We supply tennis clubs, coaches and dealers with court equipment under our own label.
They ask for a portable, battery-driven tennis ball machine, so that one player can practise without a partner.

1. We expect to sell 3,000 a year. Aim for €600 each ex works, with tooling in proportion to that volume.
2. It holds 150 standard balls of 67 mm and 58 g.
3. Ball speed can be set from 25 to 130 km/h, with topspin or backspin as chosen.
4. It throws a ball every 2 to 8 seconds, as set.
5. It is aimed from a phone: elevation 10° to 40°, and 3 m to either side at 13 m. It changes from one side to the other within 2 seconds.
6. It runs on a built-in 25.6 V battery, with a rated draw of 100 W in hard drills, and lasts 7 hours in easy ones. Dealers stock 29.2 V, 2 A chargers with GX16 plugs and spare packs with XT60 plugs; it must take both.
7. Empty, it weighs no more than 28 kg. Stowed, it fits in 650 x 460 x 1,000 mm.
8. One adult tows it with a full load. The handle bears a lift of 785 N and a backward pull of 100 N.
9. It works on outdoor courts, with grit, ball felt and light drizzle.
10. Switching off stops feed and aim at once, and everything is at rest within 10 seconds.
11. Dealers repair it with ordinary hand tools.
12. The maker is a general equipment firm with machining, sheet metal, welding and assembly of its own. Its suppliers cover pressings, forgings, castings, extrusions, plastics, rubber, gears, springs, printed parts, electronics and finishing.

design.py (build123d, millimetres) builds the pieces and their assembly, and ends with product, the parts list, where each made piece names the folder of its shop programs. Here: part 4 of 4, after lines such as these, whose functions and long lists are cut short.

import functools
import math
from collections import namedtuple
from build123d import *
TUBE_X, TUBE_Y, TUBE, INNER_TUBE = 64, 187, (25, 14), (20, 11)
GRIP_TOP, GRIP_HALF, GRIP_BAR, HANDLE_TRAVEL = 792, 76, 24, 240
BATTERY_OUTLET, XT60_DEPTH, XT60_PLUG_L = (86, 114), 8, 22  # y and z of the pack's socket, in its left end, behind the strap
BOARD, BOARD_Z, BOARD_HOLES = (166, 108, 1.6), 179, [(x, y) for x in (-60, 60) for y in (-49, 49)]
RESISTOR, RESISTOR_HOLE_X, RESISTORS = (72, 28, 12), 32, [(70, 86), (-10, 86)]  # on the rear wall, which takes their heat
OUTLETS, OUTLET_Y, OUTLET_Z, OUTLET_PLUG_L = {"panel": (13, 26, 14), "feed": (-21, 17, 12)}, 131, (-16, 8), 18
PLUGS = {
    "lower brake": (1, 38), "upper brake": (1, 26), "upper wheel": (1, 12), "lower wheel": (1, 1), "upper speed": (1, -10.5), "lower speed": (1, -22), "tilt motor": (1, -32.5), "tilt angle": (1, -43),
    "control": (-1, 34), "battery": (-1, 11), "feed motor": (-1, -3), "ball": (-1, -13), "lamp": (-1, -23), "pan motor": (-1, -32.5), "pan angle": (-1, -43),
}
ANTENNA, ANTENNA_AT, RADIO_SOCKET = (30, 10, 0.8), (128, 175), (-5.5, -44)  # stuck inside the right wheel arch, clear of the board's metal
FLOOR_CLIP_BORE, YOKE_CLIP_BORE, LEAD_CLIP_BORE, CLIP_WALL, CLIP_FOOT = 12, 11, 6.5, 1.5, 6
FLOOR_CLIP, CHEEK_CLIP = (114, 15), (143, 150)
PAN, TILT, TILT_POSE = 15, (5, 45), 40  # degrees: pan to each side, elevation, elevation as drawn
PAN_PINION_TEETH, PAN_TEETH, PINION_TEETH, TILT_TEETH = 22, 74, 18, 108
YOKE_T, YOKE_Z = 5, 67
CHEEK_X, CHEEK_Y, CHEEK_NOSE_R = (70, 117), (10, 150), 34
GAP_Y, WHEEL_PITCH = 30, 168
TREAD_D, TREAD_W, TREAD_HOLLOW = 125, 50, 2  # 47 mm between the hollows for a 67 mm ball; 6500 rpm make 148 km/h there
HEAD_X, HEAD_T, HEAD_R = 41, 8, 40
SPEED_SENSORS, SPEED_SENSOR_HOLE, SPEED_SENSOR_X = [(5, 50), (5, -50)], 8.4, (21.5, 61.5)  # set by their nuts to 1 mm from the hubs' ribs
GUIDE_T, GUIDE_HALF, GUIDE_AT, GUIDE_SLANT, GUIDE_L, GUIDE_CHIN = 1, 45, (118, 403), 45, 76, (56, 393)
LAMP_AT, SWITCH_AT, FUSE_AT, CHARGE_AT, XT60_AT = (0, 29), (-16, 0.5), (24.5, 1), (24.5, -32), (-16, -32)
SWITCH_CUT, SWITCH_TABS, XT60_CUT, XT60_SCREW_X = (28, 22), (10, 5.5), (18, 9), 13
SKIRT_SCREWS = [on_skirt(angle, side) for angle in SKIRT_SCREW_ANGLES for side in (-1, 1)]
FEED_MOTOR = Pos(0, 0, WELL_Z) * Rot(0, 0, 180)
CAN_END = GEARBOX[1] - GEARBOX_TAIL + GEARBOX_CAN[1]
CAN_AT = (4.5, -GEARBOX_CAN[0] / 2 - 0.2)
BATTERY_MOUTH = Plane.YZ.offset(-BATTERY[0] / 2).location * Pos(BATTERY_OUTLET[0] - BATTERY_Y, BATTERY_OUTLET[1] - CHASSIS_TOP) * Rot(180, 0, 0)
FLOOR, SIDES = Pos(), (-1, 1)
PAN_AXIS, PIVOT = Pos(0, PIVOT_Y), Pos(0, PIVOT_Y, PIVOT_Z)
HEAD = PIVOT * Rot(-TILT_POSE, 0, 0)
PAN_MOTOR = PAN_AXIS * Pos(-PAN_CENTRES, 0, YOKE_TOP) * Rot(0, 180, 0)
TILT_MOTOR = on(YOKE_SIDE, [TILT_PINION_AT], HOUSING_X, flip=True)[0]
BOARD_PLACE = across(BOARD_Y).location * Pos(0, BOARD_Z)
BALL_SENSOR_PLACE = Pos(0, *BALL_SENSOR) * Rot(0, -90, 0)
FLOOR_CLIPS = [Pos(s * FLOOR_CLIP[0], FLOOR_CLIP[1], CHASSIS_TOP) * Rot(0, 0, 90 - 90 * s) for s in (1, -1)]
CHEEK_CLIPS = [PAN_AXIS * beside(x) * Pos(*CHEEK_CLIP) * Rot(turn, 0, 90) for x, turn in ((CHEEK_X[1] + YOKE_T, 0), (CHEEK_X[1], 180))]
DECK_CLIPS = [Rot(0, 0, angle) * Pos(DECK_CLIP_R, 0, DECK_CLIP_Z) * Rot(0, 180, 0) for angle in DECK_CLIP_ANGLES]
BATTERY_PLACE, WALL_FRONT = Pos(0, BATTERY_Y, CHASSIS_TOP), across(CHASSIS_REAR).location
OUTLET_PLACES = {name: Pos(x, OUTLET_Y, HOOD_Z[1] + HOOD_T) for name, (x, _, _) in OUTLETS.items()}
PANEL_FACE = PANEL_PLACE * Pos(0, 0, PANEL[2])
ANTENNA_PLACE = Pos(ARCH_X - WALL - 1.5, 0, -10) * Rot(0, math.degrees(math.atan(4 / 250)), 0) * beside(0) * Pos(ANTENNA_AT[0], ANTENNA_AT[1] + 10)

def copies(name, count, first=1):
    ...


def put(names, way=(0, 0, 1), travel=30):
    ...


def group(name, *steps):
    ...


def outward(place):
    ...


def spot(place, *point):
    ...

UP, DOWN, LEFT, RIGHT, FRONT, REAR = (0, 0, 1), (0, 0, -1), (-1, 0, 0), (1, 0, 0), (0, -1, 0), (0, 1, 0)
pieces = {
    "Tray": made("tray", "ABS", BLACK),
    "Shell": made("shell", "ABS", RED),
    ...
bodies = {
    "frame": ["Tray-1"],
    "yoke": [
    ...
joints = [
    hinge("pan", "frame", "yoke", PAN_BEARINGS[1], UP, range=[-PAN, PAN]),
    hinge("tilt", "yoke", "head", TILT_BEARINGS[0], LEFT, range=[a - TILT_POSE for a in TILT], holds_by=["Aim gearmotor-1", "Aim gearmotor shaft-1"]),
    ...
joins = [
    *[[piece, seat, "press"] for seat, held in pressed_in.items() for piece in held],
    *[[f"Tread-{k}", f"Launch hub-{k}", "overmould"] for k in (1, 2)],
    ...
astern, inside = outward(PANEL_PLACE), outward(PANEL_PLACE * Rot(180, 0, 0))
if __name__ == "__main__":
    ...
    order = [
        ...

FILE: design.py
        group(
            "works", put("Chassis-1"), put(copies("Board standoff", 4), REAR), put("@pan bearing", DOWN), put(copies("Seat screw", 6)),
            put(copies("Buffer pin", 3)), put("@pan sector"), put(copies("Brake resistor", 2), FRONT), put(copies("Resistor screw", 4), FRONT),
            put("Main board-1", FRONT), put(copies("Board screw", 4), FRONT), put("@hood", UP, 150), put(copies("Hood screw", 2), REAR),
            put("Battery-1", UP, 220), put("@strap", UP, 220), put(copies("Strap screw", 4)), put("Cable clip-1, Lead clip-1"), put("Clip screw-1, Clip screw-3"),
            put("@turret", UP, 240), put("Spindle cap-1", DOWN), put("Spindle end screw-1", DOWN), {"put": ["Battery plug-1"], "path": [[-12, 0, 0], [0, 0, 60]]},
        ),
        *[group(f"road wheel {k}", put(f"Wheel centre-{k}"), put(f"Tyre-{k}", RIGHT, 50)) for k in (1, 2)],
        group(
            "panel", put("Rear panel-1"), put("Battery socket-1", astern, 40), put(copies("Socket screw", 2), astern), put(copies("Socket locknut", 2), inside),
            put("Lamp-1, Switch-1, Fuse holder-1, Charge socket-1", astern, 40), put([*copies("Fitting nut", 2), "Socket nut-1"], inside, 40),
        ),
        group("guide", put("Ball guide-1"), put("Ball sensor-1", LEFT), put("Ball sensor nut-1", RIGHT, 10), put("Ball sensor nut-2", LEFT, 50)),
        group("stand", put("Post stand-1"), put("Post bush-1", DOWN, 15), put("Post bush-2", UP, 15)),
        group(
            "feed drive", put("Feed gearmotor-1, Feed gearmotor shaft-1"), put("Feed plate-1"), put("Feed post-1"), put("Post pin-1", RIGHT, 20),
            put("@stand", UP, 170), put(copies("Gearmotor screw", 4), UP, 60),
        ),
        group(
            "top", put("Shell-1"), put("Backing plate-1", FRONT, 12), put(copies("Bracket insert", 2), FRONT, 12), put(copies("Panel insert", 4), inside, 10),
            put("@feed drive", UP, 110), put(copies("Plate screw", 6), UP, 80), put("Feed disc-1", UP, 170), put("Disc screw-1", RIGHT, 30), put("Stirrer-1", RIGHT, 70), put("Post set screw-1", UP, 10),
            put("Separator wire-1"), put(copies("Wire washer", 2)), put(copies("Wire screw", 2)),
            put("@guide", DOWN, 350), put(copies("Guide screw", 4), DOWN), put(copies("Lead clip", 3, 3), DOWN, 400), put(copies("Deck screw", 3), DOWN),
        ),
        group("handle", put("Handle-1, Handle tube-1, Handle tube-2"), put("Handle bracket-2", DOWN, 360), put("Handle bracket-1", DOWN, 50), put(copies("Tube screw", 4), FRONT), put(copies("Bracket limiter", 4), REAR, 20)),
        put("Tray-1"), put("Antenna-1", LEFT, 10), put([*copies("Tray limiter", 4), *copies("Foot limiter", 2)], DOWN, 10),
        *[put(f"Skirt insert-{k}", outward(p * Rot(180, 0, 0)), 10) for k, p in enumerate(SKIRT_SCREWS, 1)],
        put("@works", UP, 230), put(copies("Tray screw", 4), DOWN), put(copies("Foot", 2), DOWN), {"put": copies("Foot nut", 2), "path": [[0, 0, 15], [0, -50, 0], [0, 0, 80]]}, put("Axle-1", RIGHT, 380),
        *[put(name, way, 70) for k, way in ((1, LEFT), (2, RIGHT)) for name in (f"Axle spacer-{k}", f"@road wheel {k}", f"Axle washer-{k}", f"Axle screw-{k}")],
        put("@top", UP, 300),
        *[put(f"Skirt screw-{k}", outward(p), 15) for k, p in enumerate(SKIRT_SCREWS, 1)],
        # no lead ties the shell to the works until these two plugs go in, through the panel's opening; for service they come out first
        {"put": ["Feed plug-1", "Panel plug-1"], "path": [[0, 0, 15], [0, 60, 0]]}, put("@panel", astern, 50), put(copies("Panel screw", 4), astern),
        put([*copies("Bracket standoff", 2), *copies("Bracket washer", 2)], REAR), put("@handle", REAR, 60), put([*copies("Standoff screw", 2), *copies("Bracket screw", 2)], REAR, 45), put("Hopper-1", UP, 340),
    ]

    # Rails: VBAT, 25.6 V, for the wheels alone, 14 A for the seconds in which both run up: from the built-in pack or the XT60 socket through the switch's first pole and the slow 15 A fuse, 1.5 mm2.
    #        VCTL, 25.6 V, 2.3 A, for all else: from behind that fuse through the switch's second pole and a 3 A fuse on the board. Coasting wheels can't feed it, so OFF stops feed, pan and tilt at once.
    #        +5V (buck, 0.6 A) and +3V3 (0.5 A), from VCTL, for the controller, its Bluetooth radio, gates, shunt amplifiers and angle sensors.
    # Wheel motors: a low-side switch with a shunt and a freewheel diode each, 5.2 A rated, held to 7 A, 2 x 1 mm2. Pan, tilt and feed motors: an H-bridge each, 0.64 A limit, 2 x 0.33 mm2 (AWG 22), the most that an XH contact takes.
    # Brake resistors: 6.3 A at most, 2 x 0.75 mm2; switched across their motors by the controller, and by a relay's break contacts whenever VCTL is gone, which stops the wheels in 9 s.
    # Speed sensors, ball sensor (open collector, 3 cores) and lamp (a transistor, 2 cores): VCTL through a 0.2 A resettable fuse. Angle sensors: +3V3, analogue, 3 cores. Antenna: coaxial.
    # Charge socket: to the pack through a 3 A fuse and a blocking diode on the board, so its bare pins are dead.
    # Panel plug: pack plus, VBAT, VCTL, minus, charger plus and minus, lamp plus and minus. Feed plug: the feed motor's two cores and the ball sensor's three.
    # Board sockets: JST XH for the 24 V sensors (3 pins) and the gearmotors (2), the smaller JST PH for the 3.3 V angle sensors (3) and the lamp (2),
    #        JST VH for the wheel motors (2) and the control lead (3), Phoenix MC 3.81 for the brake resistors, so no lead fits another kind's socket.
    def stop(body, place, point, way):
        return [body, spot(place, *point), [round(c, 3) for c in (place * Pos(*way)).position - place.position]]

    def fixed(point, way):
        return stop("frame", FLOOR, point, way)

    def plug(name, lift=0, way=1):
        side, high = PLUGS[name]
        return stop("frame", BOARD_PLACE, (side * (BOARD[0] / 2 - 5), high + lift, BOARD[2] + 3.5), (side * way, 0, 0))

    def fitting(at, depth, shift=(0, 0), way=(0, 0, 1)):
        return stop("frame", PANEL_FACE, (at[0] + shift[0], at[1] + shift[1], -depth), way)

    def tab(column, row, way=1):
        """A tab of the switch: its first pole is the lower row, and the middle column is common."""
        return fitting(SWITCH_AT, 28, (column * SWITCH_TABS[0], row * SWITCH_TABS[1]), (0, 0, way))

    def clipped(body, place, bore, u, v, way):
        """Both ends of a clip, at (u, v) in its bundle."""
        return [stop(body, place, (u, way * y, bore / 2 + CLIP_WALL + v), (0, way, 0)) for y in (-6, 6)]

    def to_loop(name, u, v):
        """From a plug down behind the chute's sweep, through the floor clip, and up a rolling S to the yoke: 164 between the clips, of which the far pan stop takes 136."""
        x, y = FLOOR_CLIP
        return [
            plug(name), fixed((x + u, 104 - v, 128 + v), (0, -0.6, -0.8)), *clipped("frame", FLOOR_CLIPS[0], FLOOR_CLIP_BORE, u, v, -1),
            fixed((x + 3 + u, y - 44 + v, 88), UP), fixed((x + 6 + 1.3 * u, y - 8 + v, 128), UP),
        ]

    def to_head(name, u, v):
        """On through the yoke's clip and along its neck, toward the pivot."""
        x = CHEEK_X[1] + YOKE_T + YOKE_CLIP_BORE / 2 + CLIP_WALL + u
        return [*to_loop(name, u, v), *clipped("yoke", CHEEK_CLIPS[0], YOKE_CLIP_BORE, v, u - 0.85, 1), stop("yoke", PAN_AXIS, (x + 1, 92 + 0.6 * v, 172 + 0.8 * v), (0, -0.8, 0.6)), stop("yoke", PAN_AXIS, (x + 4, 48, 205 + v), (0, -0.9, 0.4))]

    def to_tilt_drive(name, u, v):
        return [*to_loop(name, u, v), *clipped("yoke", CHEEK_CLIPS[1], LEAD_CLIP_BORE, -v - 0.3, 0, 1)]

    def to_pan_drive(name, u):
        """Down the left side, through its floor clip, and on in an arch that gives way to the pan."""
        x, y = FLOOR_CLIP
        return [plug(name), fixed((-x - 9 - u, 104, 116), (0, -0.5, -0.85)), *clipped("frame", FLOOR_CLIPS[1], LEAD_CLIP_BORE, u, 0, 1), fixed((10 - x - u, y - 62, 128), (0.4, -1, 0))]

    def round_the_well(first, u):
        """Through the deck's clips, and down the rear wall into the feed plug."""
        clips = [point for place in DECK_CLIPS[first:] for point in clipped("frame", place, LEAD_CLIP_BORE, u, 0, -1)]
        return [*clips, fixed((-14 + 2 * u, 137, 440), (0, 0.1, -1)), stop("frame", OUTLET_PLACES["feed"], (2 * u, 0, OUTLET_PLUG_L), DOWN)]

    def under_hood(name, x, y):
        """From a socket's underside out of the hood's left end."""
        return [stop("frame", OUTLET_PLACES[name], (x, y, OUTLET_Z[0]), DOWN), fixed((OUTLETS[name][0] + x - 22, OUTLET_Y + 2.4 * y, 239), LEFT), fixed((-84, OUTLET_Y + 2.4 * y, 240), LEFT)]

    def service_loop(x, y):
        """From the panel plug round a loop of 200, which lets the panel swing clear of its opening."""
        r = 20 - x / 2
        return [stop("frame", OUTLET_PLACES["panel"], (x, y, OUTLET_PLUG_L), UP), fixed((48, 123 + y, 322 - r), RIGHT), fixed((72 + r, 121 + y, 324), UP), fixed((62, 120 + y, 326 + r), LEFT)]

    def resistor_lead(k):
        return stop("frame", WALL_FRONT, (RESISTORS[k][0] + RESISTOR[0] / 2 - 8, RESISTORS[k][1], 8), RIGHT)

    def pack(u, v):
        return stop("frame", BATTERY_PLACE * BATTERY_MOUTH, (u, v, XT60_PLUG_L - XT60_DEPTH), (0, 0, 1))

    def back(point):
        """The same stop, met the other way."""
        return [*point[:2], [-c for c in point[2]]]

    def cable(d, colour, *stops):
        return {"d": d, "finish": f"{colour} rubber", "through": list(stops)}

    cables = [
        *[cable(5, "black", *to_head(f"{name} wheel", 0, 2.5 * s), stop("head", HEAD, (136, -4, 24 * s), (0, 0.1, s)), stop("head", HEAD, (129, 16, 55.5 * s), (0, 0.45, 0.9 * s))) for name, s in (("upper", 1), ("lower", -1))],
        *[
            cable(3, "black", *to_head(f"{name} speed", 4.1, 1.55 * s), stop("head", HEAD, (136, -14, 28 * s), (-0.4, -0.1, s)), stop("head", HEAD, (105, -8, 47 * s), (-1, 0.2, 0.1 * s)), stop("head", HEAD, (SPEED_SENSOR_X[1], *at), LEFT))
            for name, s, at in zip(("upper", "lower"), (1, -1), SPEED_SENSORS)
        ],
        cable(3.5, "black", *to_tilt_drive("tilt motor", -4.1, 1.2), stop("yoke", PAN_AXIS, (108, 116, 120), DOWN), stop("yoke", PAN_AXIS, (100, 102, 75), (-0.4, -1, 0)), stop("yoke", TILT_MOTOR, (CAN_AT[0], CAN_END, CAN_AT[1]), FRONT)),
        cable(3, "black", *to_tilt_drive("tilt angle", -4, -2), stop("yoke", PAN_AXIS, (111, 102, 144), FRONT), stop("yoke", TILT_MOTOR, (0, 22, -31), FRONT)),
        cable(3.5, "black", *to_pan_drive("pan motor", 1.5), stop("yoke", PAN_MOTOR, (CAN_AT[0], CAN_END, CAN_AT[1]), FRONT)),
        cable(3, "black", *to_pan_drive("pan angle", -1.75), stop("yoke", PAN_MOTOR, (0, 70, -37), FRONT), stop("yoke", PAN_MOTOR, (0, 22, -32), FRONT)),
        cable(4, "black", resistor_lead(0), fixed((118, 137, 108), UP), fixed((118, 139, 180), UP), plug("upper brake", way=-1)),
        cable(4, "black", resistor_lead(1), fixed((38, 133, 106), (1, 0, 0.2)), fixed((100, 132, 110), RIGHT), fixed((123, 138, 134), UP), fixed((123, 139, 192), UP), plug("lower brake", way=-1)),
        cable(1.2, "black", stop("frame", BOARD_PLACE, (*RADIO_SOCKET, BOARD[2] + 3.2), (1, 0, 0.5)), fixed((30, 120, 150), (0.8, 0, 0.6)), fixed((80, 120, 170), RIGHT), stop("frame", ANTENNA_PLACE, (0, 0, -ANTENNA[2]), UP)),
        # between pack, board and the two sockets
        cable(3, "red", *under_hood("panel", 8, -4), fixed((-119, 108, 190), (0, -0.3, -1)), fixed((-121, 84, 128), DOWN), back(pack(-3.6, 0))),
        cable(3, "black", *under_hood("panel", 3, -2.6), fixed((-123, 113, 190), (0, -0.3, -1)), fixed((-123, 89, 128), DOWN), back(pack(3.6, 1.5))),
        cable(3, "black", pack(3.6, -1.5), fixed((-119, 92, 128), UP), fixed((-108, 124, 172), (0.3, 0.4, 1)), plug("battery", -2.5, -1)),
        cable(3, "red", *under_hood("panel", 8, 3), fixed((-108, 137, 216), DOWN), plug("battery", 2.5, -1)),
        cable(4, "black", *under_hood("panel", -3, -1), fixed((-101, 130, 227), DOWN), plug("control", way=-1)),
        cable(2.5, "black", *under_hood("panel", -8, 4.2), fixed((-120, 140, 198), DOWN), plug("lamp", way=-1)),
        cable(3.5, "black", *under_hood("feed", -3, 0.7), fixed((-112, 132, 206), DOWN), plug("feed motor", way=-1)),
        cable(3, "black", *under_hood("feed", 3, 1.9), fixed((-116, 135, 202), DOWN), plug("ball", way=-1)),
        # in the shell
        cable(3.5, "black", back(stop("frame", FEED_MOTOR, (CAN_AT[0], CAN_END, CAN_AT[1]), FRONT)), fixed((-28, -124, 426), (-1, -0.1, 0.5)), *round_the_well(0, 1.5)),
        cable(3, "black", stop("frame", BALL_SENSOR_PLACE, (0, 0, GUIDE_HALF + 40), UP), fixed((-120, 48, 430), (-0.3, -0.5, 1)), fixed((-124, 42, 466), (0.2, 0.4, 1)), *round_the_well(1, -1.75)),
        # on the panel
        cable(3, "red", *service_loop(8, -3), fixed((14, 122, 322), (-0.6, 0, -0.8)), tab(1, -1)),
        cable(3, "red", *service_loop(0, -3), fixed((-10, 116, 328), (-0.9, 0, -0.4)), fitting(FUSE_AT, 32)),
        cable(3, "black", *service_loop(8, 3), fixed((36, 128, 312), (-0.2, 0.1, -1)), fixed((28, 143, 287), (-0.5, 0.5, -0.7)), fitting(XT60_AT, 14, (-3.6, 0))),
        cable(2.5, "red", *service_loop(0, 3), fixed((26, 125, 334), (-0.8, 0, -0.6)), tab(0, 1)),
        cable(3.5, "black", *service_loop(-8, -3), fixed((-22, 116, 336), (-0.8, 0, -0.6)), fixed((-40, 132, 298), (0, 0.5, -1)), fitting(CHARGE_AT, 15)),
        cable(2.5, "black", *service_loop(-8, 3), fixed((22, 126, 346), LEFT), fitting(LAMP_AT, 18)),
        cable(3, "red", fitting(XT60_AT, 14, (3.6, 0), (0, 0, -1)), fixed((15, 140, 292), (0.2, -0.5, 0.85)), fixed((22, 128, 302), (0.45, 0, 0.9)), tab(-1, -1)),
        cable(3, "red", tab(0, -1, -1), fixed((4, 131, 303), LEFT), fitting(FUSE_AT, 24, (-5, 0), (1, 0, 0))),
        cable(2.5, "red", fitting(FUSE_AT, 32, (0, 2), (0, 0, -1)), fixed((-9, 125, 319), RIGHT), tab(1, 1)),
        cable(2.5, "red", tab(1, 1, -1), fixed((16, 132, 324), RIGHT), tab(-1, 1)),
    ]

    product = {
        "name": "Tennis ball machine",
        "yearly": 3000,
        "pieces": pieces,
        "bodies": bodies,
        "joins": joins,
        "joints": joints,
        "couples": [
            {"follows": "pan pinion", "drive": "pan", "ratio": PAN_TEETH / PAN_PINION_TEETH, "between": ["Pan pinion-1", "Pan sector-1"]},
            {"follows": "tilt pinion", "drive": "tilt", "ratio": -TILT_TEETH / PINION_TEETH, "between": ["Pinion-1", "Tilt sector-1"]},
        ],
        # the aiming worms lock themselves, so no axis needs a brake; peaks are what the drivers' current limits give
        "drives": [
            {"joint": "pan", "by": ["Pan gearmotor-1", "Pan gearmotor shaft-1"], "rated": 9, "peak": 18, "speed": 17.8},
            {"joint": "tilt", "by": ["Aim gearmotor-1", "Aim gearmotor shaft-1"], "rated": 6.5, "peak": 13, "speed": 20},
            {"joint": "upper wheel", "by": ["Wheel motor-1", "Wheel motor rotor-1"], "rated": 0.15, "peak": 0.2, "speed": 39000},
            {"joint": "lower wheel", "by": ["Wheel motor-2", "Wheel motor rotor-2"], "rated": 0.15, "peak": 0.2, "speed": 39000},
            {"joint": "feed", "by": ["Feed gearmotor-1", "Feed gearmotor shaft-1"], "rated": 3, "peak": 6, "speed": 60},
        ],
        "tools": [{"on": "Head plate-1", "at": spot(HEAD, 0, GAP_Y, 0), "payload_kg": 0.058}],
        "cables": cables,
        "order": order,
        "show": [
            {"move": {"handle": HANDLE_TRAVEL}, "seconds": 0.7},
            {"move": {"handle": 0, "upper wheel": 360, "lower wheel": 360}, "seconds": 0.7},
            *[
                {"move": {"pan": pan, "tilt": tilt - TILT_POSE, "feed": 90 * k, "upper wheel": 360 + 1080 * k, "lower wheel": 360 + 720 * k}, "seconds": 1.3, "steady": True}
                for k, (pan, tilt) in enumerate([(-PAN, 20), (0, TILT[0]), (PAN, TILT[1]), (0, TILT_POSE)], 1)
            ],
        ],
        "carries": [{"on": ["Hopper-1", "Feed disc-1"], "newtons": 85}],  # 150 balls
        "spec": {
            "size": [560, 410, 870], "grams": 25400, "volts": 25.6, "watts": 100, "run_hours": 7,
            "loads": [
                {"on": "Handle-1", "newtons": 785, "way": list(UP), "at": [0, TUBE_Y, GRIP_TOP]},  # the handle's rating, 80 kg
                {"on": "Handle-1", "newtons": 100, "way": list(REAR), "at": [0, TUBE_Y, GRIP_TOP]},  # tipped onto its wheels with a full hopper
                *[{"on": f"Tread-{k}", "newtons": 450, "way": spot(Rot(-TILT_POSE, 0, 0), 0, 0, s), "at": spot(HEAD, 0, GAP_Y, s * (WHEEL_PITCH - TREAD_D) / 2)} for k, s in ((1, 1), (2, -1))],  # the squeezed ball
                {"on": "Head plate-1", "newtons": 400, "way": spot(Rot(-TILT_POSE, 0, 0), *REAR), "at": spot(HEAD, HEAD_X, GAP_Y, 0)},  # a full shot's recoil, 2.4 N s, swings the yoke as far as this steady push
            ],
        },
    }
